Hello,

We sell camera drones to hobby pilots and small survey firms, under our own name and built by contract makers. For our next quadcopter we need a brushless outrunner motor that carries the propeller directly. We expect 20,000 a year, including spares. It is a mid-priced product: cost matters, but not above smooth running.

The motor must turn at 950 rpm per volt on three or four lithium cells (16.8 V at most), driven by our 30 A sensorless controller. Each motor pulls 1.3 kg in short climbs and about half that in a steady hover. At full throttle we expect 17 N for 370 W at 14.8 V. Propellers are 9 inch on four cells, and 10 or 11 inch on three.

Leads aside, it may be 45 mm across and stand 35 mm above the arm. It may weigh 90 g without its leads.

The arm has four M3 screws from below, in two crossed pairs 16 and 19 mm apart. They enter the motor by 3 to 4 mm. There is an 8 mm hole in the middle. Owners do fit the wrong screws, so one that is 2 mm too long must not touch the windings. The propeller has a 4 mm centre hole and four M3 screws on a 12 mm circle.

The leads leave sideways above the arm, clear of anything that turns, and must reach an MR30 three-pole plug 120 mm away. People will pick the motor up by them.

It flies outdoors in dry weather, up to 40 °C, and lands in grass and sand. Owners should be able to take the rotor out with hand tools, clean it and put it back without a press. End play at the propeller should stay under 0.1 mm.

Please send us a proposal.

**Design reasoning**

Heights are measured from the mounting face, along the shaft.

**1. What the propeller asks**

At 950 rpm/V the motor gives 60/(2π × 950) = 10.05 mN m per ampere. Full throttle takes 370 W / 14.8 V = 25 A, so at most 0.25 N m. I estimate 0.18 to 0.22 N m for the 1.3 kg climb and half that for hover. The ratings are therefore 0.14 N m lasting at 15 A and 0.28 N m peak at 29 A, after idle losses. The peak stays inside the 30 A controller. A full pack turns the unloaded rotor at 950 × 16.8 = 16,000 rpm. It could also raise the full-throttle current to about 25 A × (16.8/14.8)² = 32 A, so the controller's current limit must hold it to 29 A.

**2. Wide and flat, not narrow and tall**

Torque follows gap diameter squared times stack height. I choose a stator 34.8 mm across and 6 mm high, in a 40 mm bell.

- *Taller:* the 35 mm height limit would allow a stack about 10 mm high. The same torque then needs a gap diameter of only 27 mm. But the bearings and their tube keep the yoke at 15.4 mm, so the slots would be 4.6 mm deep instead of 8.55 mm, with little more than half the depth for copper.
- *Wider:* a 45 mm bell at the same height scales the mass to about 79 × (45/40)² = 100 g, over the limit.

**3. Twelve teeth, fourteen magnets, thirteen turns**

Twelve teeth with fourteen poles use 93% of the flux and give 84 small cogging steps a turn. Nine teeth with twelve poles use 87% and give 36 coarser steps, which is worse for a camera.

With an estimated 31 µWb a pole, four coils of 13 turns in delta give 52 × 31 µWb × 0.933 × 7 pole pairs × 0.955 = 10.05 mV s/rad, which is 950 rpm/V. Star would need 7.5 turns: 7 gives about 1,020 rpm/V and 8 about 890.

Each turn is nine 0.25 mm enamelled copper strands in hand. One wire of equal section would be 0.75 mm thick and could not follow the 0.3 mm first bend round the tooth. Resistance between leads is about 0.033 ohm, so 15 A loses 15² × 0.033 = 7.4 W and 29 A loses 28 W. That is why the peak is short.

**4. Iron that is nearly full**

The field alternates at 16,000/60 × 7 = 1,870 Hz. The core is thirty 0.2 mm sheets of electrical steel, since eddy loss grows with thickness squared and 0.35 mm sheet would triple it. One stamping die makes them all.

- Stems: 31 µWb / (2.7 × 6 mm) = 1.9 T.
- Yoke: half that flux / (1.7 × 6 mm) = 1.5 T.
- Rotor ring, 1.1 mm thick: 15.5 µWb / (1.1 × 6.5 mm) = 2.2 T, counting only the length behind the magnets.

Stems and ring are past the knee of the steel. This saves mass but leaves little margin at peak torque. It stays open: a field calculation must show 0.28 N m at 29 A, or stems and ring must be thicker.

**5. A bell that holds its own magnets**

The magnets are bought N42SH arcs. At 16,000 rpm each presses outwards with 0.46 g × (1,675 rad/s)² × 18.3 mm = 24 N, into the steel ring and not off its glue. The air gap is (35.3 − 34.8)/2 = 0.25 mm.

The ring is turned from seamless mild steel tube and pressed and bonded on the cap's spigot with 0.08 mm interference. The cap is turned and milled from 6061-T6. Fourteen low teeth on its spigot space the magnets, so no jig is needed. Six windows let air down through the slots and out above the base.

The propeller screws straight to the cap's hub. Its torque runs through six spokes, 3.2 × 2 mm, to the ring and never passes the shaft. At 0.28 N m a spoke bends at about 6 MPa.

**6. A rotor that comes out by hand, with little end play**

Two 684ZZ bearings sit at the ends of the base's tube, centres 10 mm apart. The hardened 420 stainless shaft is ground to 3.99 mm and slides through both. A collar rests on the upper inner ring. Under the lower one lie a shim, a washer and a snap ring.

Pressing the shaft into the bearings would remove the 0.01 mm of play, but then the owner needs a press. The sliding fit must be oiled and can wear; an endurance run must show how fast, and if that is too fast, shafts must be matched to their bearings.

Collar and groove are both on the shaft, so the depth to which the cap is pressed doesn't affect end play. Graded shims set the end play to 0.03 to 0.08 mm. They are picked by the bell's travel: pushed down, then pulled up until it lifts the lower inner ring as far as that goes. This includes the bearings' own axial play. The model's assembly order still uses a feeler gauge and has to be changed to this. Shims picked by feeler gauge would break the 0.1 mm limit as soon as the bearings' own play passed 0.02 mm.

The 17 N pull goes from cap to shaft, snap ring, washer, shim and lower bearing, then onto a shoulder in the base. Only the press fit and bond stop the cap from sliding up the shaft. They carry 17 N / (π × 4 × 10 mm) = 0.14 MPa.

**7. A base that takes torque, screws and leads**

The base is 6061-T6, turned in one piece with its tube, then milled and tapped. Die casting would still leave both bearing seats and the threads to machine.

The stack is bonded on the tube against a step and keyed by a 1.5 × 5 mm pin. At 0.28 N m the pin alone would carry 0.28 N m / 6.2 mm = 45 N, or 6 MPa in shear.

The disc is 4 mm thick, so the screws get their full thread. The links between coils stay at least 7.1 mm from the mounting face, and the tails on the base's back go round the holes. A screw that reaches 6 mm stays under the links, but at two of the holes a tail passes close beside it.

Three 18 AWG silicone leads leave through a pocket between two mounting holes. The pocket narrows from 9.6 to 6.4 mm at its mouth. Epoxy fills it and bears on the shoulders when the leads are pulled. The sunk bundle passes 2 mm below the rotor's rim.

**Making, at 20,000 a year**

- Turned: base, cap, ring, shaft. The shaft is hardened and ground.
- Stamped: laminations, shim, thrust washer. The stack is laser-welded in its bore and coated with epoxy.
- Wound: twelve coils, each phase from one uncut bundle.
- Bought: bearings, magnets, pin, snap ring, wire, sleeves, potting resin, plug.

**Assembly and service**

1. Wind and varnish the coated stack. Solder and sleeve the leads, then test resistance and insulation.
2. Press both bearings into the base by their outer rings.
3. Bond the stator on the tube and fit the pin. Turn M3 screws 6 mm into the two holes that a tail passes, hold the tails clear of them while they are bonded to the base, and take the screws out. Pot the pocket and fit the plug.
4. Press the ring on the cap, glue in the magnets with alternating poles, and press in the shaft up to its collar.
5. Balance the bell and slide it in, holding it back against the magnets.
6. Fit washer and snap ring without a shim and measure the bell's travel, down and up. Take them off; fit the shim that leaves 0.03 to 0.08 mm of it, then washer and snap ring.

To clean the motor, unscrew it from the arm, take off the snap ring and pull out the bell. The bearings are bonded, so changing them is a workshop job.

**Check against the brief**

- 950 rpm/V on three or four cells: not shown yet, as the 31 µWb behind it is an estimate. The field calculation must confirm it, or the stack's height must change; then to be tested.
- Controller: met at 14.8 V, 25 A against 30 A. On a full pack 32 A misses it unless the controller's current limit is set to 29 A; to be tested. Please confirm that yours allows this; otherwise the propeller must be smaller.
- Hover: met on torque, about 0.11 against 0.14 N m. Heating at 40 °C to be tested.
- Climb at 1.3 kg: inside the peak but above the lasting torque, so bursts only. Their permitted length is to be tested.
- 17 N for 370 W: to be tested.
- Propellers: 9 inch on four cells and 10 inch on three stay within the 0.28 N m peak at nominal voltage, at 0.25 and 0.24 N m; to be tested. An 11 inch one of the same shape on three misses it: 0.25 × (11.1/14.8)² × (11/9)⁵ = 0.38 N m. It needs a flatter pitch or less throttle. A 10 or 11 inch one on four cells would overload the motor.
- Diameter 45 mm: met, 40 mm. Height 35 mm: met, 31 mm.
- Mass 90 g: met on estimate, 73 g; adding up the pieces gives up to 79 g. To be weighed.
- Arm and propeller patterns: met, with M3 holes 16 and 19 mm apart below, and four on a 12 mm circle round a 4 mm pilot above. The shaft projects 1 mm into the arm's 8 mm hole.
- Screw 2 mm too long: met at the coils and links, with 1.1 mm to spare. The two tails that pass close beside a screw are held clear of a 6 mm one while they are bonded; their clearance is to be tested.
- Leads: met, about 150 mm long for the 120 mm asked, and 2 mm clear of the rotor. Lifting by them is to be tested.
- Rotor out and back by hand: met. The 3.99 mm shaft slides in bearing bores of at least 3.992 mm, and only the snap ring and the magnets' pull hold it.
- End play under 0.1 mm: met once the shims are picked by travel, 0.08 mm at most. The bell's measured travel less the shim leaves 0.03 to 0.08 mm, and the bearings' own axial play is already in that travel.
- Grass and sand: to be tested. Only the bearings are shielded; gap and coils are open for cooling, so grit gets in and must be cleaned out.
- Smooth running: to be tested after balancing.
- Mid-range cost: not costed.

design.py (build123d, millimetres) builds the pieces and their assembly, and ends with product, the parts list, where each made piece names the folder of its shop programs. Its other words: bodies: what moves as one, the first standing still; joins: how the copies of a body hold; joints: a tree, each at 0 in the pose drawn; flexible: thin and springy; cables: drawn only; order: each copy with the way it comes from, and how far; show: about six seconds of the product at work; stands: false if it is held, hung or bolted down; mounted: what a wall, door or bench holds; part_of: the larger machine; in_place: wound, tied or threaded where it sits; yearly: how many are made in a year; spec: the ratings, loads, sizes and flows of such a product; drives: what moves each axis; tools: tool points with their payload.

FILE: design.py
"""Flat brushless outrunner for a multirotor: 12 teeth, 14 magnets, 950 rpm/V, 3 to 4 cells."""
import math

from build123d import *


# Heights (_Z) run along the shaft from the mounting face; angles turn about the shaft.
BASE_ANGLE = 31
BELL_ANGLE = 95
LEAD_IN = 0.3
M3, M3_PITCH, M3_MOUTH = 3, 0.5, 3.5

# Ball bearings 684ZZ (ISO 15)
BEARING_BORE, BEARING_D, BEARING_W = 4, 9, 4
INNER_RING_D, SHIELD_D, SHIELD_SUNK, SHIELD_GAP = 5.6, 7.9, 0.3, 0.05
BALL_D, BALL_PITCH_D = 1.3, 6.5  # the balls run in a groove of the inner ring and locate it both ways
LOWER_BEARING_Z, BEARING_EDGE = 2, 0.15
SEAT_D = BEARING_D - 0.01  # a light press on the outer rings, with retaining compound for when the tube is hot

# Base, with the 16 x 19 M3 cross pattern of multirotor arms. The arm's screws go in 3 to 4 mm, with thread
# locker, and the arm has a hole of 8 or more for the shaft's end.
BASE_D, BASE_T, BASE_EDGE_R, BASE_BACK_EDGE = 30, 4, 0.3, 0.2
MOUNT_WIDE, MOUNT_NARROW = 19, 16
RECESS_D = 12
STEP_D, STEP_ROOT_R = 12.8, 0.2  # the step under the stack
RELIEF_DEPTH, RELIEF_L = 0.15, 0.9  # just above the stack's step and at both faces of the shaft's collar
TUBE_TOP_Z = 16
SHOULDER_D = 8  # between the bearings' outer rings
UPPER_BEARING_Z = TUBE_TOP_Z - BEARING_W
CHANNEL_ANGLE = -44  # the leads leave between two mounting holes
CHANNEL_W, CHANNEL_FROM, CHANNEL_TO, CHANNEL_R = 9.6, 8, 12.6, 2.2  # a pocket for the potting, in the base's back
GATE_W, CHANNEL_DEPTH = 6.4, 2.3  # its narrower way out, whose shoulders take a pull on the leads
CHANNEL_Z = BASE_T - CHANNEL_DEPTH
PIN_D, PIN_L, PIN_EDGE, PIN_AT = 1.5, 5, 0.15, 6.2  # ISO 2338 pin that keys the stack to the tube

# Stator core
TEETH, STATOR_D, STACK_Z = 12, 34.8, 9.6
SHEET_T, SHEETS = 0.2, 30  # all from one die
STACK_H = SHEETS * SHEET_T
SHOE_W, SHOE_FROM, SHOE_TIP_R = 6.8, 16.25, 0.3
STEM_W, YOKE_D, ROOT_R = 2.7, 15.4, 0.2
FLARE_FROM, FLARE_W = 13, 4.8  # the stem widens into its shoe
CORE_BORE, CORE_GLUE, NOTCH_W = 12, 0.06, 1.6
WELDS, WELD_GROOVE_W, WELD_GROOVE_AT = 3, 1.2, 5.8  # in the bore, where the seams link no flux
CORE_COAT = 0.12
TUBE_D = CORE_BORE - CORE_GLUE
PIN_Z = STACK_Z + STACK_H - PIN_L

# Coils: 13 turns of nine strands in hand, three wide and three high, wound tight on the coated teeth; copper fills 39%
# of a slot. In delta, with about 31 microwebers a pole and a winding factor of 0.933, they give 950 rpm/V within 5%,
# and 0.033 ohm between leads.
WIRE_D, STRAND_PITCH = 0.25, 0.28
ABREAST, TIERS, TAIL_L = 3, 3, 0.2
STRANDS = ABREAST * TIERS
FIRST_BEND_R = 0.3  # of the first layer round the coated edge, and its height over the tooth's end
SLOT_RISE, END_RISE = 0.25, 0.32  # from layer to layer: nested in the slot, enamel on varnished enamel at the ends
# The bundle's 26 passes through the slots, left and right of the tooth in turn: out on the tooth, once round at the shoe,
# and back on top. Rows of (passes, place of the first and of the last along the tooth, layers under them)
RUNS = [(15, 8.4, 14.45, 0), (2, 15.45, 15.45, 0), (9, 15, 11.15, TIERS)]
WINDING = "AabBCcaABbcC"  # lower case: wound the other way round
FIRST_TOOTH = 3  # where that order begins

# Each phase is one uncut bundle, from a coil's finish to the next one's start. The three lie alike, four teeth apart,
# drawn tight against the coils' roots and varnished there, 3 mm clear of the base's back, where the arm's screws end.
# Ways are rows of (angle from the phase's first tooth, radius, height)
LINK_D, SLEEVED_LINK_D, TAIL_D = 1, 1.4, 1.8  # nine strands, bare and in a sleeve; eighteen in a sleeve
LINKS = [(LINK_D, [(13, 10, 8), (21, 9, 7.7), (34, 8.7, 8)]),
         (SLEEVED_LINK_D, [(20, 10.8, 7.9), (31, 10.3, 7.8), (80, 10.1, 7.8), (107, 10.6, 7.8), (130, 8.3, 7.9), (157, 7.5, 8.7), (178, 7.7, 8.4)]),
         (LINK_D, [(166, 9.9, 8.9), (170, 8.6, 8), (191, 8.8, 7.8)])]
FINISH_WAY, NODE = [(-15, 10.3, 9)], (-15, 7.7, 8.2)  # a phase's finish and the next one's start meet: a delta
# From each node one tail drops to the base's back, where it is bonded, and goes round the mounting holes, never over
# one, to its joint. Angles are from the wider pair of holes
TAIL_WAYS = [[(64, 9.4, 6.1), (45, 11.2, 5), (20, 12.9, 5), (-4, 12.2, 4.9), (-26, 9.3, 5.4)],
             [(205, 8.8, 6.3), (225, 10.8, 5), (250, 11.7, 5), (270, 11.3, 4.9), (297, 8.7, 5.5)],
             [(315, 8.1, 6.9)]]

# Bell
BELL_D, RIM_Z, SEAM_Z = 40, 9.3, 19.6
RING_BORE = 37.8
RIM_EDGE, RIM_LEAD_IN, SEAM_EDGE = 0.25, 0.35, 0.1
POLES, MAGNET_Z, MAGNET_BORE, MAGNET_GAP, MAGNET_EDGE_R = 14, 9.7, 35.3, 0.2, 0.3
MAGNET_L, MAGNET_GLUE = 6.5, 0.03
MAGNET_CORNER, COMB_H, COMB_PLAY = 1, 0.6, 0.05  # teeth on the cap space the magnets by their chamfered inner corners
COMB_W = MAGNET_GAP + 2 * (MAGNET_CORNER - COMB_H) - COMB_PLAY
SPIGOT_Z, SPIGOT_D = MAGNET_Z + MAGNET_L, RING_BORE + 0.08  # pressed and bonded into the ring
CAP_TOP_Z, CAP_EDGE = 23.4, 0.3
CAVITY_D, WEB_Z, CAVITY_R = 35.6, 21.4, 0.3
BOSS_D, BOSS_Z = 8, 16.7
HUB_D, HUB_TOP_Z, HUB_ROOT_R = 17, 28, 0.5  # the propeller's seat
PROP_PITCH, PROP_HOLES = 12, 4  # M3 x 12 T-mount of multirotor propellers
SPOKES, SPOKE_W, WINDOW_FROM, WINDOW_TO, WINDOW_R = 6, 3.2, 9.6, 17.4, 1.7

# Shaft and its retainers
SHAFT_D, SHAFT_END_Z, SHAFT_EDGE_R = BEARING_BORE, -1, 0.4
JOURNAL_D = BEARING_BORE - 0.01  # slides through both inner rings, oiled: with the clip off, the bell pulls out by hand
SHAFT_TOP_Z = HUB_TOP_Z + 3  # the propeller's pilot
COLLAR_D = 5.5  # the cap is pressed home on it, and it bears on the upper inner ring only
CAP_BORE = SHAFT_D - 0.01  # a light press with retaining compound: the propeller's torque doesn't pass the shaft
WASHER_D, WASHER_BORE, WASHER_T = 5.6, 4.1, 0.6
SHIM_Z = LOWER_BEARING_Z - WASHER_T
WASHER_Z = SHIM_Z - WASHER_T
CLIP_W, CLIP_T = 0.8, 0.5  # flat wire snap ring SW 4
CLIP_GAP, GROOVE_D, GROOVE_W = 0.8, 3.8, 0.6  # the ring's gap and its SW 4 groove
# Collar and groove fix the room for bearings and washers on the shaft alone. What is left of it, 0.55 to 1.1 with all
# tolerances, is gauged and filled with one or two shims of 0.3 to 0.6, in steps of 0.05, to a play of 0.03 to 0.08.
END_PLAY = 0.05
GROOVE_Z = WASHER_Z - END_PLAY - CLIP_T

# Leads; places along the channel are measured from the shaft
LEAD_D, SLEEVE_WALL = 2.2, 0.25  # 18 AWG silicone wire, about 150 long
JOINT_L, JOINT_D = 12, LEAD_D + 2 * SLEEVE_WALL
LAP_COVER, LAP_L = 2, 4  # a joint's sleeve seals on the tail's own, covers the soldered lap, and grips 6 of the lead
LOW_JOINT_Z = CHANNEL_Z + SLEEVE_WALL + JOINT_D / 2
HIGH_JOINT_Z = LOW_JOINT_Z + JOINT_D * math.sin(math.radians(60))
JOINTS = [(11, JOINT_D / 2, HIGH_JOINT_Z), (10.5, -JOINT_D / 2, HIGH_JOINT_Z), (10, 0, LOW_JOINT_Z)]  # their staggered mouths
SLEEVE_FROM, SLEEVE_TO = 12, 23.5
POTTING_TO, POTTING_Z, POTTING_EDGE_R = 14, 6.9, 1.2  # its heap over the pocket
LOOP_Y, LOOP_R = 70, 20
PLUG_Y, PLUG_W, PLUG_H, PLUG_L, PLUG_PITCH = 35, 12, 5.2, 11, 3.5  # MR30
PLUG_WALL, PLUG_MOUTH, PLUG_PIN_D, PLUG_CUP_D, PLUG_CUP_L = 0.6, 6, 2, 2.6, 3

UP = (Align.CENTER, Align.CENTER, Align.MIN)


def corners(sketch, *points):
    """The sketch's vertices at these points."""
    return [v for v in sketch.vertices() if any(math.dist((v.X, v.Y), p) < 1e-4 for p in points)]


def mounting_holes():
    return [(MOUNT_WIDE / 2, 0), (0, MOUNT_NARROW / 2), (-MOUNT_WIDE / 2, 0), (0, -MOUNT_NARROW / 2)]


def channel_outline():
    """The pocket and its gate, along x."""
    with BuildSketch() as channel:
        with Locations((CHANNEL_FROM, 0)):
            RectangleRounded(CHANNEL_TO - CHANNEL_FROM, CHANNEL_W, CHANNEL_R, align=(Align.MIN, Align.CENTER))
        with Locations((CHANNEL_FROM + CHANNEL_R, 0)):
            Rectangle(BASE_D / 2, GATE_W, align=(Align.MIN, Align.CENTER))
    return channel.sketch


def make_base():
    rim, step, tube, seat, shoulder = BASE_D / 2, STEP_D / 2, TUBE_D / 2, SEAT_D / 2, SHOULDER_D / 2
    lower_floor, channel = LOWER_BEARING_Z + BEARING_W, channel_outline()
    with BuildPart() as base:
        with BuildSketch(Plane.XZ) as section:
            Polygon((RECESS_D / 2, 0), (rim, 0), (rim, BASE_T), (step, BASE_T), (step, STACK_Z),
                    (tube - RELIEF_DEPTH, STACK_Z), (tube - RELIEF_DEPTH, STACK_Z + RELIEF_L / 2), (tube, STACK_Z + RELIEF_L),
                    (tube, TUBE_TOP_Z), (seat, TUBE_TOP_Z), (seat, UPPER_BEARING_Z), (shoulder, UPPER_BEARING_Z),
                    (shoulder, lower_floor), (seat, lower_floor), (seat, LOWER_BEARING_Z), align=None)
            fillet(corners(section, (rim, 0)), BASE_EDGE_R)
            fillet(corners(section, (step, BASE_T)), STEP_ROOT_R)
            chamfer(corners(section, (rim, BASE_T)), BASE_BACK_EDGE)
            chamfer(corners(section, (tube, TUBE_TOP_Z), (seat, TUBE_TOP_Z)), LEAD_IN)
        revolve(axis=Axis.Z)
        with Locations(Plane.XY.rotated((180, 0, 0))), Locations(*mounting_holes()):
            CounterSinkHole(M3 / 2, M3_MOUTH / 2, BASE_T + 1, 90)
        with BuildSketch(Plane.XY.offset(CHANNEL_Z).rotated((0, 0, CHANNEL_ANGLE))):
            add(channel)
        extrude(amount=CHANNEL_DEPTH, mode=Mode.SUBTRACT)
        with Locations((PIN_AT, 0, PIN_Z)):
            Cylinder(PIN_D / 2, TUBE_TOP_Z - PIN_Z, align=UP, mode=Mode.SUBTRACT)
    return base.part


def core_outline():
    """Yoke, twelve T-shaped teeth, and the bore with its notch and weld grooves."""
    with BuildSketch() as shoe:
        Circle(STATOR_D / 2)
        with Locations((SHOE_FROM, 0)):
            Rectangle(STATOR_D, SHOE_W, align=(Align.MIN, Align.CENTER), mode=Mode.INTERSECT)
        fillet([v for v in shoe.vertices() if abs(v.Y) > 1], SHOE_TIP_R)
    side = [(0, STEM_W / 2), (FLARE_FROM, STEM_W / 2), (SHOE_FROM, FLARE_W / 2)]
    with BuildSketch() as core:
        Circle(YOKE_D / 2)
        with PolarLocations(0, TEETH):
            Polygon(*[(x, -y) for x, y in side], *reversed(side), align=None)
            add(shoe.sketch)
        roots = (YOKE_D / 2, math.hypot(*side[-1]))
        fillet([v for v in core.vertices() if any(abs(math.hypot(v.X, v.Y) - r) < 1e-4 for r in roots)], ROOT_R)
        Circle(CORE_BORE / 2, mode=Mode.SUBTRACT)
        with Locations((PIN_AT - NOTCH_W / 2, 0)):
            SlotCenterToCenter(NOTCH_W, NOTCH_W, mode=Mode.SUBTRACT)
        with PolarLocations(WELD_GROOVE_AT, WELDS, 180 / WELDS):
            Circle(WELD_GROOVE_W / 2, mode=Mode.SUBTRACT)
    return core.sketch


def make_lamination():
    outline = core_outline()
    with BuildPart() as sheet:
        extrude(outline, SHEET_T)
    return sheet.part


def stem_side(x):
    return STEM_W / 2 + max(x - FLARE_FROM, 0) / (SHOE_FROM - FLARE_FROM) * (FLARE_W - STEM_W) / 2


def slot_passes(strand):
    """Each pass of a strand through a slot: x, y and its layer. The middle tier nests between the other two."""
    tier, file = divmod(strand, ABREAST)
    passes = []
    for count, first, last, under in RUNS:
        for k in range(count):
            x, layer = first + (last - first) * k / (count - 1) + (file - tier % 2 / 2) * STRAND_PITCH, under + tier
            passes.append((x, -(-1) ** len(passes) * (stem_side(x) + CORE_COAT + WIRE_D / 2 + layer * SLOT_RISE), layer))
    return passes


def strand_bends(strand):
    """Start, middle and end of each quarter bend, two to an end turn; the tooth lies along x, from z = 0 to STACK_H."""
    passes, bends = slot_passes(strand), []
    for k, (one, following) in enumerate(zip(passes, passes[1:])):
        out, face = (Vector(0, 0, -1), 0) if k % 2 else (Vector(0, 0, 1), STACK_H)
        first, second = (Vector(x, y, face) + out * (FIRST_BEND_R + following[2] * END_RISE) for x, y, _ in (one, following))
        over = (second - first).normalized()
        for corner, layer, come, go in ((first, one[2], out, over), (second, following[2], over, -out)):
            r = FIRST_BEND_R + layer * END_RISE
            bends.append((corner - come * r, corner + (go - come) * r * (1 - math.sqrt(0.5)), corner + go * r))
    return bends


def tips(strand):
    """The tips of a strand's start and finish."""
    passes = slot_passes(strand)
    return Vector(*passes[0][:2], -TAIL_L), Vector(*passes[-1][:2], -TAIL_L)


def make_coil_strand(strand):
    start, finish = tips(strand)
    with BuildPart() as wire:
        with BuildLine() as path:
            here = start
            for bend in strand_bends(strand):
                Line(here, bend[0])
                ThreePointArc(*bend)
                here = bend[2]
            Line(here, finish)
        with BuildSketch(Plane(start)):
            Circle(WIRE_D / 2)
        sweep(path=path.wire())
    return wire.part


def make_reverse_strand(strand):
    forward = make_coil_strand(strand)
    with BuildPart() as wire:
        mirror(forward, about=Plane.XZ)
    return wire.part


def make_rotor_ring():
    outer, inner, length = BELL_D / 2, RING_BORE / 2, SEAM_Z - RIM_Z
    with BuildPart() as ring:
        with BuildSketch(Plane.XZ) as section:
            Polygon((inner, 0), (outer, 0), (outer, length), (inner, length), align=None)
            chamfer(corners(section, (outer, 0)), RIM_EDGE)
            chamfer(corners(section, (inner, 0)), RIM_LEAD_IN)
            chamfer(corners(section, (inner, length)), LEAD_IN)
            chamfer(corners(section, (outer, length)), SEAM_EDGE)
        revolve(axis=Axis.Z)
    return ring.part


def window_outline():
    """The window between the spoke along x and the next one."""
    with BuildSketch() as window:
        Circle(WINDOW_TO)
        Circle(WINDOW_FROM, mode=Mode.SUBTRACT)
        with Locations((0, SPOKE_W / 2)):
            Rectangle(BELL_D, BELL_D, align=(Align.MIN, Align.MIN), mode=Mode.INTERSECT)
        with Locations(Rot(0, 0, 360 / SPOKES) * Pos(0, -SPOKE_W / 2)):
            Rectangle(BELL_D, BELL_D, align=(Align.MIN, Align.MAX), mode=Mode.INTERSECT)
        fillet(window.vertices(), WINDOW_R)
    return window.sketch


def make_cap():
    """Its origin lies level with the spigot's end, where the magnets seat; the boss seats on the shaft's collar."""
    bore, boss, hub = CAP_BORE / 2, BOSS_D / 2, HUB_D / 2
    cavity, spigot, band = CAVITY_D / 2, SPIGOT_D / 2, BELL_D / 2
    foot, seam, web, top, seat = (z - SPIGOT_Z for z in (BOSS_Z, SEAM_Z, WEB_Z, CAP_TOP_Z, HUB_TOP_Z))
    window = window_outline()
    with BuildPart() as cap:
        with BuildSketch(Plane.XZ) as section:
            Polygon((bore, foot), (boss, foot), (boss, web), (cavity, web), (cavity, 0),
                    (spigot, 0), (spigot, seam), (band, seam), (band, top), (hub, top), (hub, seat), (bore, seat), align=None)
            fillet(corners(section, (boss, web), (cavity, web)), CAVITY_R)
            fillet(corners(section, (hub, top)), HUB_ROOT_R)
            chamfer(corners(section, (bore, foot), (bore, seat), (spigot, 0), (hub, seat)), LEAD_IN)
            chamfer(corners(section, (band, top)), CAP_EDGE)
            chamfer(corners(section, (band, seam)), SEAM_EDGE)
        revolve(axis=Axis.Z)
        with BuildSketch():
            with PolarLocations(cavity, POLES):
                Rectangle(spigot / 2, COMB_W)
            Circle(spigot - LEAD_IN, mode=Mode.INTERSECT)
            Circle(cavity, mode=Mode.SUBTRACT)
        extrude(amount=-COMB_H)
        with BuildSketch(Plane.XY.offset(web)):
            with PolarLocations(0, SPOKES):
                add(window)
        extrude(amount=top - web, mode=Mode.SUBTRACT)
        with Locations((0, 0, seat)), PolarLocations(PROP_PITCH / 2, PROP_HOLES):
            CounterSinkHole(M3 / 2, M3_MOUTH / 2, seat - web, 90)
    return cap.part


def make_shaft():
    """Its origin lies on the end at the mounting face."""
    journal, pilot, relief, collar = JOURNAL_D / 2, SHAFT_D / 2, SHAFT_D / 2 - RELIEF_DEPTH, COLLAR_D / 2
    groove, under, over, length = (z - SHAFT_END_Z for z in (GROOVE_Z, TUBE_TOP_Z, BOSS_Z, SHAFT_TOP_Z))
    with BuildPart() as shaft:
        with BuildSketch(Plane.XZ) as section:
            Polygon((0, 0), (journal, 0), (journal, under - RELIEF_L), (relief, under - RELIEF_L / 2), (relief, under), (collar, under),
                    (collar, over), (relief, over), (relief, over + RELIEF_L / 2), (pilot, over + RELIEF_L), (pilot, length), (0, length), align=None)
            fillet(corners(section, (journal, 0), (pilot, length)), SHAFT_EDGE_R)
            fillet(corners(section, (relief, under), (relief, over)), STEP_ROOT_R)
            with Locations((GROOVE_D / 2, groove)):
                Rectangle(journal, GROOVE_W, align=(Align.MIN, Align.MIN), mode=Mode.SUBTRACT)
        revolve(axis=Axis.Z)
    return shaft.part


def tube(outside, inside, length):
    with BuildPart() as part:
        Cylinder(outside / 2, length, align=UP)
        Hole(inside / 2)
    return part.part


def make_thrust_washer():
    return tube(WASHER_D, WASHER_BORE, WASHER_T)


def make_shim():
    return tube(WASHER_D, WASHER_BORE, WASHER_T)


def make_magnet():
    """An arc about the z axis, centred on x."""
    outer, inner = RING_BORE / 2 - MAGNET_GLUE, MAGNET_BORE / 2
    span = 360 / POLES - math.degrees(MAGNET_GAP / inner)
    with BuildPart() as magnet:
        with BuildSketch(Plane.XZ.rotated((0, 0, -span / 2))):
            with Locations((inner, 0)):
                Rectangle(outer - inner, MAGNET_L, align=(Align.MIN, Align.MIN))
        revolve(axis=Axis.Z, revolution_arc=span)
        fillet(magnet.edges().filter_by(Axis.Z), MAGNET_EDGE_R)
        fillet(magnet.edges().group_by(Axis.Z)[0] + magnet.edges().group_by(Axis.Z)[-1], MAGNET_EDGE_R / 3)
        for side in (-1, 1):
            with Locations(Rot(0, 0, side * span / 2) * Pos(inner, 0, MAGNET_L) * Rot(45, 0, 0)):
                Box(MAGNET_L, MAGNET_CORNER * math.sqrt(2), MAGNET_CORNER * math.sqrt(2), mode=Mode.SUBTRACT)
    return magnet.part


def make_bearing_outer_ring():
    with BuildPart() as ring:
        Cylinder(BEARING_D / 2, BEARING_W, align=UP)
        chamfer(ring.edges().filter_by(GeomType.CIRCLE), BEARING_EDGE)
        Hole(INNER_RING_D / 2 + SHIELD_GAP)
        with Locations((0, 0, 0), (0, 0, BEARING_W)):
            Cylinder(SHIELD_D / 2, 2 * SHIELD_SUNK, mode=Mode.SUBTRACT)
        with Locations((0, 0, BEARING_W / 2)):
            Torus(BALL_PITCH_D / 2, BALL_D / 2)
    return ring.part


def make_bearing_inner_ring():
    with BuildPart() as ring:
        Cylinder(INNER_RING_D / 2, BEARING_W, align=UP)
        Hole(BEARING_BORE / 2)
        with Locations((0, 0, BEARING_W / 2)):
            Torus(BALL_PITCH_D / 2, BALL_D / 2 + SHIELD_GAP, mode=Mode.SUBTRACT)
    return ring.part


def make_clip():
    with BuildPart() as clip:
        with BuildSketch():
            Circle(GROOVE_D / 2 + CLIP_W)
            Circle(GROOVE_D / 2, mode=Mode.SUBTRACT)
            Rectangle(SHAFT_D, CLIP_GAP, align=(Align.MIN, Align.CENTER), mode=Mode.SUBTRACT)
        extrude(amount=CLIP_T)
    return clip.part


def make_key_pin():
    with BuildPart() as pin:
        Cylinder(PIN_D / 2, PIN_L, align=UP)
        chamfer(pin.edges().filter_by(GeomType.CIRCLE), PIN_EDGE)
    return pin.part


def joint_profile():
    """The outside of a joint's sleeve as shrunk, from the tail to the lead: rows of (radius, place)."""
    neck = TAIL_D / 2 + SLEEVE_WALL
    return [(neck, 0), (neck, LAP_COVER / 2), (JOINT_D / 2, LAP_COVER), (JOINT_D / 2, JOINT_L)]


def make_joint_sleeve():
    with BuildPart() as sleeve:
        with BuildSketch(Plane.XZ):
            Polygon(*joint_profile(), *[(r - SLEEVE_WALL, z) for r, z in reversed(joint_profile())], align=None)
        revolve(axis=Axis.Z)
    return sleeve.part


def bundle_outline(wall):
    """Round the three joints, seen along the channel."""
    with BuildSketch() as outline:
        Polygon(*[(y, z) for _, y, z in JOINTS], align=None)
        offset(amount=JOINT_D / 2 + wall)
    return outline.sketch


def make_lead_sleeve():
    """As shrunk, along x in the channel."""
    outside, inside = bundle_outline(SLEEVE_WALL), bundle_outline(0)
    with BuildPart() as sleeve:
        with BuildSketch(Plane.YZ.offset(SLEEVE_FROM)):
            add(outside)
            add(inside, mode=Mode.SUBTRACT)
        extrude(amount=SLEEVE_TO - SLEEVE_FROM)
    return sleeve.part


def polar(angle, radius, z):
    return Vector(radius, 0, z).rotate(Axis.Z, angle)


def laid(rows, turn=0):
    """Place and heading of a wire at each row of (angle, radius, height), turned about the shaft."""
    way = []
    for before, (angle, radius, z), after in zip([rows[0], *rows], rows, [*rows[1:], rows[-1]]):
        legs = [Vector(b[1] - a[1], math.radians(b[0] - a[0]) * radius, b[2] - a[2]) for a, b in ((before, (angle, radius, z)), ((angle, radius, z), after)) if a != b]
        way.append((polar(angle + turn, radius, z), sum((leg.normalized() for leg in legs), Vector()).normalized().rotate(Axis.Z, angle + turn)))
    return way


def tail_way(k):
    """From the node at phase k's first tooth to the end of its lap, in the channel's coordinates."""
    x, y, z = JOINTS[k]
    node = (NODE[0] + phase_angle(k), *NODE[1:])
    mouth = (round((TAIL_WAYS[k][-1][0] - CHANNEL_ANGLE) / 360) * 360 + CHANNEL_ANGLE + math.degrees(math.atan2(y, x)), math.hypot(x, y), z)
    return [*laid([node, *TAIL_WAYS[k], mouth], -CHANNEL_ANGLE)[:-1], *((Vector(x + on, y, z), Vector(1, 0, 0)) for on in (0, LAP_COVER + LAP_L))]


def phase_angle(k):
    return FIRST_TOOTH * 360 / TEETH + k * 120


def make_potting():
    """Fills the channel and is heaped over it, round the tails' bends and the sleeves; in the channel's coordinates."""
    channel, bundle = channel_outline(), bundle_outline(SLEEVE_WALL)
    with BuildPart() as potting:
        with BuildSketch(Plane.XY.offset(BASE_T)), Locations((CHANNEL_FROM, 0)):
            RectangleRounded(POTTING_TO - CHANNEL_FROM, CHANNEL_W, CHANNEL_R, align=(Align.MIN, Align.CENTER))
        extrude(amount=POTTING_Z - BASE_T)
        fillet(potting.edges().group_by(Axis.Z)[-1], POTTING_EDGE_R)
        with BuildSketch(Plane.XY.offset(CHANNEL_Z)):
            add(channel)
            Circle(BASE_D / 2 - BASE_BACK_EDGE, mode=Mode.INTERSECT)
        extrude(amount=CHANNEL_DEPTH)
        with BuildSketch(Plane.YZ.offset(SLEEVE_FROM)):
            add(bundle)
        extrude(amount=SLEEVE_TO - SLEEVE_FROM, mode=Mode.SUBTRACT)
        for k, mouth in enumerate(JOINTS):
            with BuildSketch(Plane(mouth)):
                Polygon((0, 0), (JOINT_L, 0), *[(x, r) for r, x in reversed(joint_profile())], align=None)
            revolve(axis=Axis(mouth, (1, 0, 0)), mode=Mode.SUBTRACT)
            places, headings = zip(*tail_way(k)[-4:-1])
            with BuildLine() as path:
                Spline(places, tangents=headings)
            with BuildSketch(Plane(places[0], z_dir=headings[0])):
                Circle(TAIL_D / 2)
            sweep(path=path.wire(), mode=Mode.SUBTRACT)
    return potting.part


def make_plug():
    """Three pins in a shroud with one square, keyed side; the solder cups point to -z, inside their sheath."""
    with BuildPart() as plug:
        for wall, start, end, mode in ((0, -PLUG_CUP_L, PLUG_L, Mode.ADD), (PLUG_WALL, PLUG_L - PLUG_MOUTH, PLUG_L, Mode.SUBTRACT),
                                       (PLUG_WALL, -PLUG_CUP_L, 0, Mode.SUBTRACT)):
            with BuildSketch(Plane.XY.offset(start)) as shroud:
                Rectangle(PLUG_W - 2 * wall, PLUG_H - 2 * wall)
                fillet(shroud.vertices().group_by(Axis.X)[-1], PLUG_H / 2 - wall - 0.2)
            extrude(amount=end - start, mode=mode)
        with GridLocations(PLUG_PITCH, 0, 3, 1):
            Cylinder(PLUG_PIN_D / 2, PLUG_L - 1, align=UP)
        with Locations((0, 0, -PLUG_CUP_L)), GridLocations(PLUG_PITCH, 0, 3, 1):
            Cylinder(PLUG_CUP_D / 2, PLUG_CUP_L, align=UP)
            Cylinder(LEAD_D / 2, PLUG_CUP_L - 0.5, align=UP, mode=Mode.SUBTRACT)
    return plug.part


MOTOR = Plane((0, 0, BELL_D / 2), x_dir=(0, 1, 0), z_dir=(1, 0, 0)).location
STATOR = MOTOR * Rot(0, 0, BASE_ANGLE)
ROTOR = MOTOR * Rot(0, 0, BELL_ANGLE)
CHANNEL = STATOR * Rot(0, 0, CHANNEL_ANGLE)
PLUG = Plane((HIGH_JOINT_Z - 2 * LOOP_R, PLUG_Y, PLUG_H / 2), x_dir=(1, 0, 0), z_dir=(0, -1, 0)).location
TOOTH_PLACES = [STATOR * Rot(0, 0, (FIRST_TOOTH + k) * 360 / TEETH) * Pos(0, 0, STACK_Z) for k in range(TEETH)]
FORWARD_PLACES = [place for place, letter in zip(TOOTH_PLACES, WINDING) if letter.isupper()]
REVERSE_PLACES = [place for place, letter in zip(TOOTH_PLACES, WINDING) if letter.islower()]
MAGNET_PLACES = [ROTOR * Rot(0, 0, (k + 0.5) * 360 / POLES) * Pos(0, 0, MAGNET_Z) for k in range(POLES)]


def spot(frame, point):
    return [round(v, 3) for v in (frame * Pos(*point)).position]


def heading(frame, way):
    return [round(v, 4) for v in (frame * Pos(Vector(*way).normalized())).position - frame.position]


def via(frame, point, way):
    return ["stator", spot(frame, point), heading(frame, way)]


def cable(d, finish, frame, way):
    return {"d": d, "finish": finish, "through": [via(frame, *point) for point in way]}


def lead(k, finish):
    mouth, y, z = JOINTS[k]
    aside = (1, 0, -1)[k] * PLUG_PITCH
    loop = Pos(HIGH_JOINT_Z - LOOP_R, LOOP_Y, LEAD_D / 2)
    return {"d": LEAD_D, "finish": finish, "through": [
        *(via(CHANNEL, (x, y, z), (1, 0, 0)) for x in (mouth + LAP_COVER, SLEEVE_TO)),
        *(via(loop * Rot(0, 0, angle), (LOOP_R + aside, 0, 0), (0, 1, 0)) for angle in (0, 90, 180)),
        *(via(PLUG, (-aside, 0, depth), (0, 0, 1)) for depth in (-PLUG_CUP_L, -0.5))]}


def coil_end(tooth, finish):
    """Angle, radius and height of the start or the finish of the coil on a tooth."""
    tip = sum((tips(k)[finish] for k in range(STRANDS)), Vector()) / STRANDS
    hand = 1 if WINDING[tooth].isupper() else -1
    return tooth * 360 / TEETH + hand * math.degrees(math.atan2(tip.Y, tip.X)), math.hypot(tip.X, tip.Y), STACK_Z + tip.Z


def phase(k):
    """Its tail, its start, three links, and the finish of the phase that ends at its node."""
    teeth = [n for n, letter in enumerate(WINDING) if letter in "Aa"]
    angle, *last = coil_end(TEETH - 1, True)
    wires = [(LINK_D, [NODE, coil_end(0, False)]),
             *((d, [coil_end(a, True), *way, coil_end(b, False)]) for (d, way), a, b in zip(LINKS, teeth, teeth[1:])),
             (LINK_D, [(angle - 360, *last), *FINISH_WAY, NODE])]
    return [cable(TAIL_D, GLASS_SLEEVE, CHANNEL, tail_way(k)),
            *(cable(d, "copper" if d == LINK_D else GLASS_SLEEVE, STATOR, laid(rows, phase_angle(k))) for d, rows in wires)]


def copies(name, count, first=1, step=1):
    return [f"{name}-{k}" for k in range(first, count + 1, step)]


if __name__ == "__main__":
    lamination, magnet, joint_sleeve = make_lamination(), make_magnet(), make_joint_sleeve()
    outer_ring, inner_ring = make_bearing_outer_ring(), make_bearing_inner_ring()
    forward, reverse = [make_coil_strand(k) for k in range(STRANDS)], [make_reverse_strand(k) for k in range(STRANDS)]
    assembly = Compound(children=[
        STATOR * make_base(),  # Base-1
        *[STATOR * Pos(0, 0, z) * outer_ring for z in (LOWER_BEARING_Z, UPPER_BEARING_Z)],  # Bearing outer ring
        *[ROTOR * Pos(0, 0, z) * inner_ring for z in (LOWER_BEARING_Z, UPPER_BEARING_Z)],  # Bearing inner ring
        *[STATOR * Pos(0, 0, STACK_Z + k * SHEET_T) * lamination for k in (0, SHEETS - 1)],  # End lamination
        *[STATOR * Pos(0, 0, STACK_Z + k * SHEET_T) * lamination for k in range(1, SHEETS - 1)],  # Lamination
        STATOR * Pos(PIN_AT, 0, PIN_Z) * make_key_pin(),  # Key pin-1
        *[place * forward[0] for place in FORWARD_PLACES],  # Coil strand 1
        *[place * forward[1] for place in FORWARD_PLACES],  # Coil strand 2
        *[place * forward[2] for place in FORWARD_PLACES],  # Coil strand 3
        *[place * forward[3] for place in FORWARD_PLACES],  # Coil strand 4
        *[place * forward[4] for place in FORWARD_PLACES],  # Coil strand 5
        *[place * forward[5] for place in FORWARD_PLACES],  # Coil strand 6
        *[place * forward[6] for place in FORWARD_PLACES],  # Coil strand 7
        *[place * forward[7] for place in FORWARD_PLACES],  # Coil strand 8
        *[place * forward[8] for place in FORWARD_PLACES],  # Coil strand 9
        *[place * reverse[0] for place in REVERSE_PLACES],  # Reverse strand 1
        *[place * reverse[1] for place in REVERSE_PLACES],  # Reverse strand 2
        *[place * reverse[2] for place in REVERSE_PLACES],  # Reverse strand 3
        *[place * reverse[3] for place in REVERSE_PLACES],  # Reverse strand 4
        *[place * reverse[4] for place in REVERSE_PLACES],  # Reverse strand 5
        *[place * reverse[5] for place in REVERSE_PLACES],  # Reverse strand 6
        *[place * reverse[6] for place in REVERSE_PLACES],  # Reverse strand 7
        *[place * reverse[7] for place in REVERSE_PLACES],  # Reverse strand 8
        *[place * reverse[8] for place in REVERSE_PLACES],  # Reverse strand 9
        *[CHANNEL * Pos(*mouth) * Rot(0, 90, 0) * joint_sleeve for mouth in JOINTS],  # Joint sleeve
        CHANNEL * make_lead_sleeve(),  # Lead sleeve-1
        CHANNEL * make_potting(),  # Potting-1
        PLUG * make_plug(),  # Plug-1
        ROTOR * Pos(0, 0, SPIGOT_Z) * make_cap(),  # Cap-1
        ROTOR * Pos(0, 0, RIM_Z) * make_rotor_ring(),  # Rotor ring-1
        *[place * magnet for place in MAGNET_PLACES[0::2]],  # North magnet
        *[place * magnet for place in MAGNET_PLACES[1::2]],  # South magnet
        ROTOR * Pos(0, 0, SHAFT_END_Z) * make_shaft(),  # Shaft-1
        ROTOR * Pos(0, 0, SHIM_Z) * make_shim(),  # Shim-1
        ROTOR * Pos(0, 0, WASHER_Z) * make_thrust_washer(),  # Thrust washer-1
        MOTOR * Pos(0, 0, GROOVE_Z) * make_clip(),  # Clip-1
    ])

BLACK_ANODISED, GREEN_EPOXY, GLASS_SLEEVE = "#2b2c3e anodised", "#5f9a62 paint", "black rubber"
HANDS = ("Coil", "Reverse")
STRAND_NAMES = [f"{hand} strand {k + 1}" for hand in HANDS for k in range(STRANDS)]
STACK = ["End lamination-1", *copies("Lamination", SHEETS - 2), "End lamination-2"]
MAGNETS = copies("North magnet", POLES // 2) + copies("South magnet", POLES // 2)
FROM_CAP, FROM_BASE, OUTWARD = [1, 0, 0], [-1, 0, 0], heading(CHANNEL, (1, 0, 0))

product = {
    "name": "Brushless outrunner drone motor 4006, 950 KV",
    "yearly": 20000,
    "pieces": {
        "Base": {"folder": "base", "material": "aluminium 6061-T6", "finish": BLACK_ANODISED},
        "Lamination": {"folder": "lamination", "material": "electrical steel M270-35A", "finish": "blackened steel", "inside": GREEN_EPOXY},
        "End lamination": {"folder": "lamination", "material": "electrical steel M270-35A", "finish": GREEN_EPOXY},
        # Enamelled wire, class 180. The nine strands are laid together, tooth after tooth, one way round or the other;
        **{name: {"folder": name.lower().replace(" ", "_"), "material": "copper", "finish": "copper", "flexible": True} for name in STRAND_NAMES},
        "Cap": {"folder": "cap", "material": "aluminium 6061-T6", "finish": BLACK_ANODISED},
        "Rotor ring": {"folder": "rotor_ring", "material": "mild steel S235", "finish": "#2e3144 paint"},
        "Shaft": {"folder": "shaft", "material": "stainless steel 420", "finish": "stainless steel"},
        "Shim": {"folder": "shim", "material": "brass C260", "finish": "brass"},
        "Thrust washer": {"folder": "thrust_washer", "material": "stainless steel 304", "finish": "stainless steel"},
        "North magnet": {"bought": "neodymium arc magnet N42SH 8 x 6.5 x 1.2, nickel plated, north pole inside", "material": "neodymium", "finish": "nickel", "grams": 0.46},
        "South magnet": {"bought": "neodymium arc magnet N42SH 8 x 6.5 x 1.2, nickel plated, south pole inside", "material": "neodymium", "finish": "nickel", "grams": 0.46},
        "Bearing outer ring": {"bought": "BEARING 684"},
        "Bearing inner ring": {"bought": "BEARING 684"},
        "Key pin": {"bought": "ISO2338 1.5x5"},
        "Clip": {"bought": "snap ring SW 4 for a 4 mm shaft, flat wire 0.8 x 0.5, groove 3.8 x 0.6", "material": "spring steel", "finish": "blackened steel", "flexible": True},
        "Joint sleeve": {"bought": "adhesive-lined heat-shrink tube 3.2, 2:1, 125 C", "material": "polyolefin", "finish": "black rubber", "grams": 0.03},
        "Lead sleeve": {"bought": "adhesive-lined heat-shrink tube 8, 2:1, 125 C", "material": "polyolefin", "finish": "black rubber", "grams": 0.07},
        "Potting": {"bought": "non-sag epoxy potting resin, 155 C", "material": "epoxy resin", "finish": "black plastic", "grams": 0.2},
        "Plug": {"bought": "MR30 keyed motor plug with sheath, 3 poles, 15 A, 30 A peak", "material": "PA6", "finish": "yellow plastic", "grams": 1.2},
    },
    "bodies": {"stator": ["Base-1"], "rotor": ["Cap-1", "Rotor ring-1", *MAGNETS, "Shaft-1", "Shim-1", "Thrust washer-1", "Clip-1", *copies("Bearing inner ring", 2)]},
    "joints": [{"name": "rotor", "type": "hinge", "on": "stator", "moves": "rotor", "at": spot(MOTOR, (0, 0, UPPER_BEARING_Z)), "axis": [1, 0, 0]}],
    "drives": [{"joint": "rotor", "by": ["Lamination-13", "Rotor ring-1"], "rated": 0.14, "peak": 0.28, "speed": 950 * 14.8 * 6, "brake": False}],
    # Propellers: 9 inches on four cells, 10 or 11 on three, about 25 A at full throttle. The payload is their pull in a
    # climb, 0.18 to 0.22 N m; hovering takes half of it. The propeller itself weighs about 15 g
    "tools": [{"on": "Cap-1", "at": spot(MOTOR, (0, 0, HUB_TOP_Z)), "payload_kg": 1.3}],
    "joins": [
        *[[ring, "Base-1", how] for ring in copies("Bearing outer ring", 2) for how in ("press", "glue")],
        *[[a, b, "weld"] for a, b in zip(STACK, STACK[1:])],  # laser seams in the bore's three grooves
        *[[sheet, "Base-1", "glue"] for sheet in STACK],
        ["Key pin-1", "Base-1", "glue"],
        # A coil is held by its own turns round the whole tooth, and by varnish: each tier on the one under it
        *[[f"{hand} strand {k + 1}-{coil}", f"{hand} strand {k + 1 - ABREAST}-{coil}" if k >= ABREAST else "End lamination-1", "glue"]
          for hand in HANDS for k in range(STRANDS) for coil in range(1, TEETH // 2 + 1)],
        *[[sleeve, holder, "glue"] for sleeve in copies("Joint sleeve", 3) for holder in ("Lead sleeve-1", "Potting-1")],
        ["Lead sleeve-1", "Potting-1", "glue"],
        ["Potting-1", "Base-1", "glue"],  # the leads' strain relief: it holds the tails' bends, and bears on the pocket's shoulders
        ["Rotor ring-1", "Cap-1", "press"],
        ["Rotor ring-1", "Cap-1", "glue"],
        *[[magnet, "Rotor ring-1", "glue"] for magnet in MAGNETS],
        ["Shaft-1", "Cap-1", "press"],
        ["Shaft-1", "Cap-1", "glue"],
        ["Clip-1", "Shaft-1", "snap"],
    ],
    # Supply: the aircraft's 30 A speed controller, on a 3 or 4 cell pack (16.8 V at most), feeds the three
    # phases through the plug and the 18 AWG leads, 15 A lasting and 29 A peak. It senses the rotor by the idle
    # phase and holds the current limit and the stop circuit; the motor has no board, sensor or brake.
    # The leads' insulation is silicone; the tails and the long links lie in sleeves of coated glass braid
    "cables": [lead(0, "yellow plastic"), lead(1, "#e04a50 plastic"), lead(2, "black plastic"), *phase(0), *phase(1), *phase(2)],
    "order": [
        {"put": ["Base-1"]},
        {"put": ["Bearing outer ring-1", "Bearing inner ring-1"], "from": FROM_BASE, "travel": 10},
        {"put": ["Bearing outer ring-2", "Bearing inner ring-2"], "from": FROM_CAP, "travel": 10},
        # The leads are soldered to the wound stator, sleeved and tested there, and go onto the base with it
        {"group": "joints", "steps": [
            {"put": ["Lead sleeve-1"]},
            *[{"put": [sleeve], "from": [-v for v in OUTWARD], "travel": 14} for sleeve in copies("Joint sleeve", 3)]]},
        {"put": ["@joints"], "from": FROM_CAP, "travel": 16},
        # The stack is welded and coated before it is wound, and varnished with its links after.
        {"group": "wound stator", "steps": [
            {"put": STACK[:1]},
            *[{"put": [sheet], "from": FROM_CAP, "travel": 5} for sheet in STACK[1:]],
            *[{"put": copies(name, TEETH // 2), "in_place": "wound"} for name in STRAND_NAMES]]},
        {"put": ["@wound stator"], "from": FROM_CAP, "travel": 14},
        {"put": ["Key pin-1"], "from": FROM_CAP, "travel": 10},
        {"put": ["Potting-1"], "in_place": "poured"},
        {"put": ["Plug-1"], "from": [0, -1, 0], "travel": 10},
        {"group": "bell", "steps": [
            {"put": ["Cap-1"]},
            {"put": ["Rotor ring-1"], "from": FROM_BASE, "travel": 8},
            {"put": MAGNETS[:POLES // 2], "from": FROM_BASE, "travel": 12},
            {"put": MAGNETS[POLES // 2:], "from": FROM_BASE, "travel": 12},
            {"put": ["Shaft-1"], "from": FROM_BASE, "travel": 24}]},
        # The bell is balanced first. Its shaft slides into the bearings without a press, held back against the magnets' pull.
        {"put": ["@bell"], "from": FROM_CAP, "travel": 24},
        # The shim is picked by a feeler gauge, with the bell pushed home.
        {"put": ["Shim-1"], "from": FROM_BASE, "travel": 6},
        {"put": ["Thrust washer-1"], "from": FROM_BASE, "travel": 6},
        {"put": ["Clip-1"], "from": FROM_BASE, "travel": 6},
    ],
    "show": [{"move": {"rotor": 90}, "seconds": 1.5}, {"move": {"rotor": 360}, "seconds": 2, "steady": True}, {"move": {"rotor": 1080}, "seconds": 3, "steady": True}],
    "stands": False,
    "mounted": ["Base-1"],
    "part_of": "multirotor drone",
    "spec": {"grams": 73, "volts": 14.8, "watts": 370, "mates": [["Base-1", "M3"], ["Cap-1", "M3"], ["Cap-1", f"PCD {PROP_PITCH}"]],
             "loads": [{"on": "Cap-1", "newtons": 17, "way": FROM_CAP, "at": spot(MOTOR, (0, 0, HUB_TOP_Z))}, {"joint": "rotor", "newton_metres": 0.28}]},
}
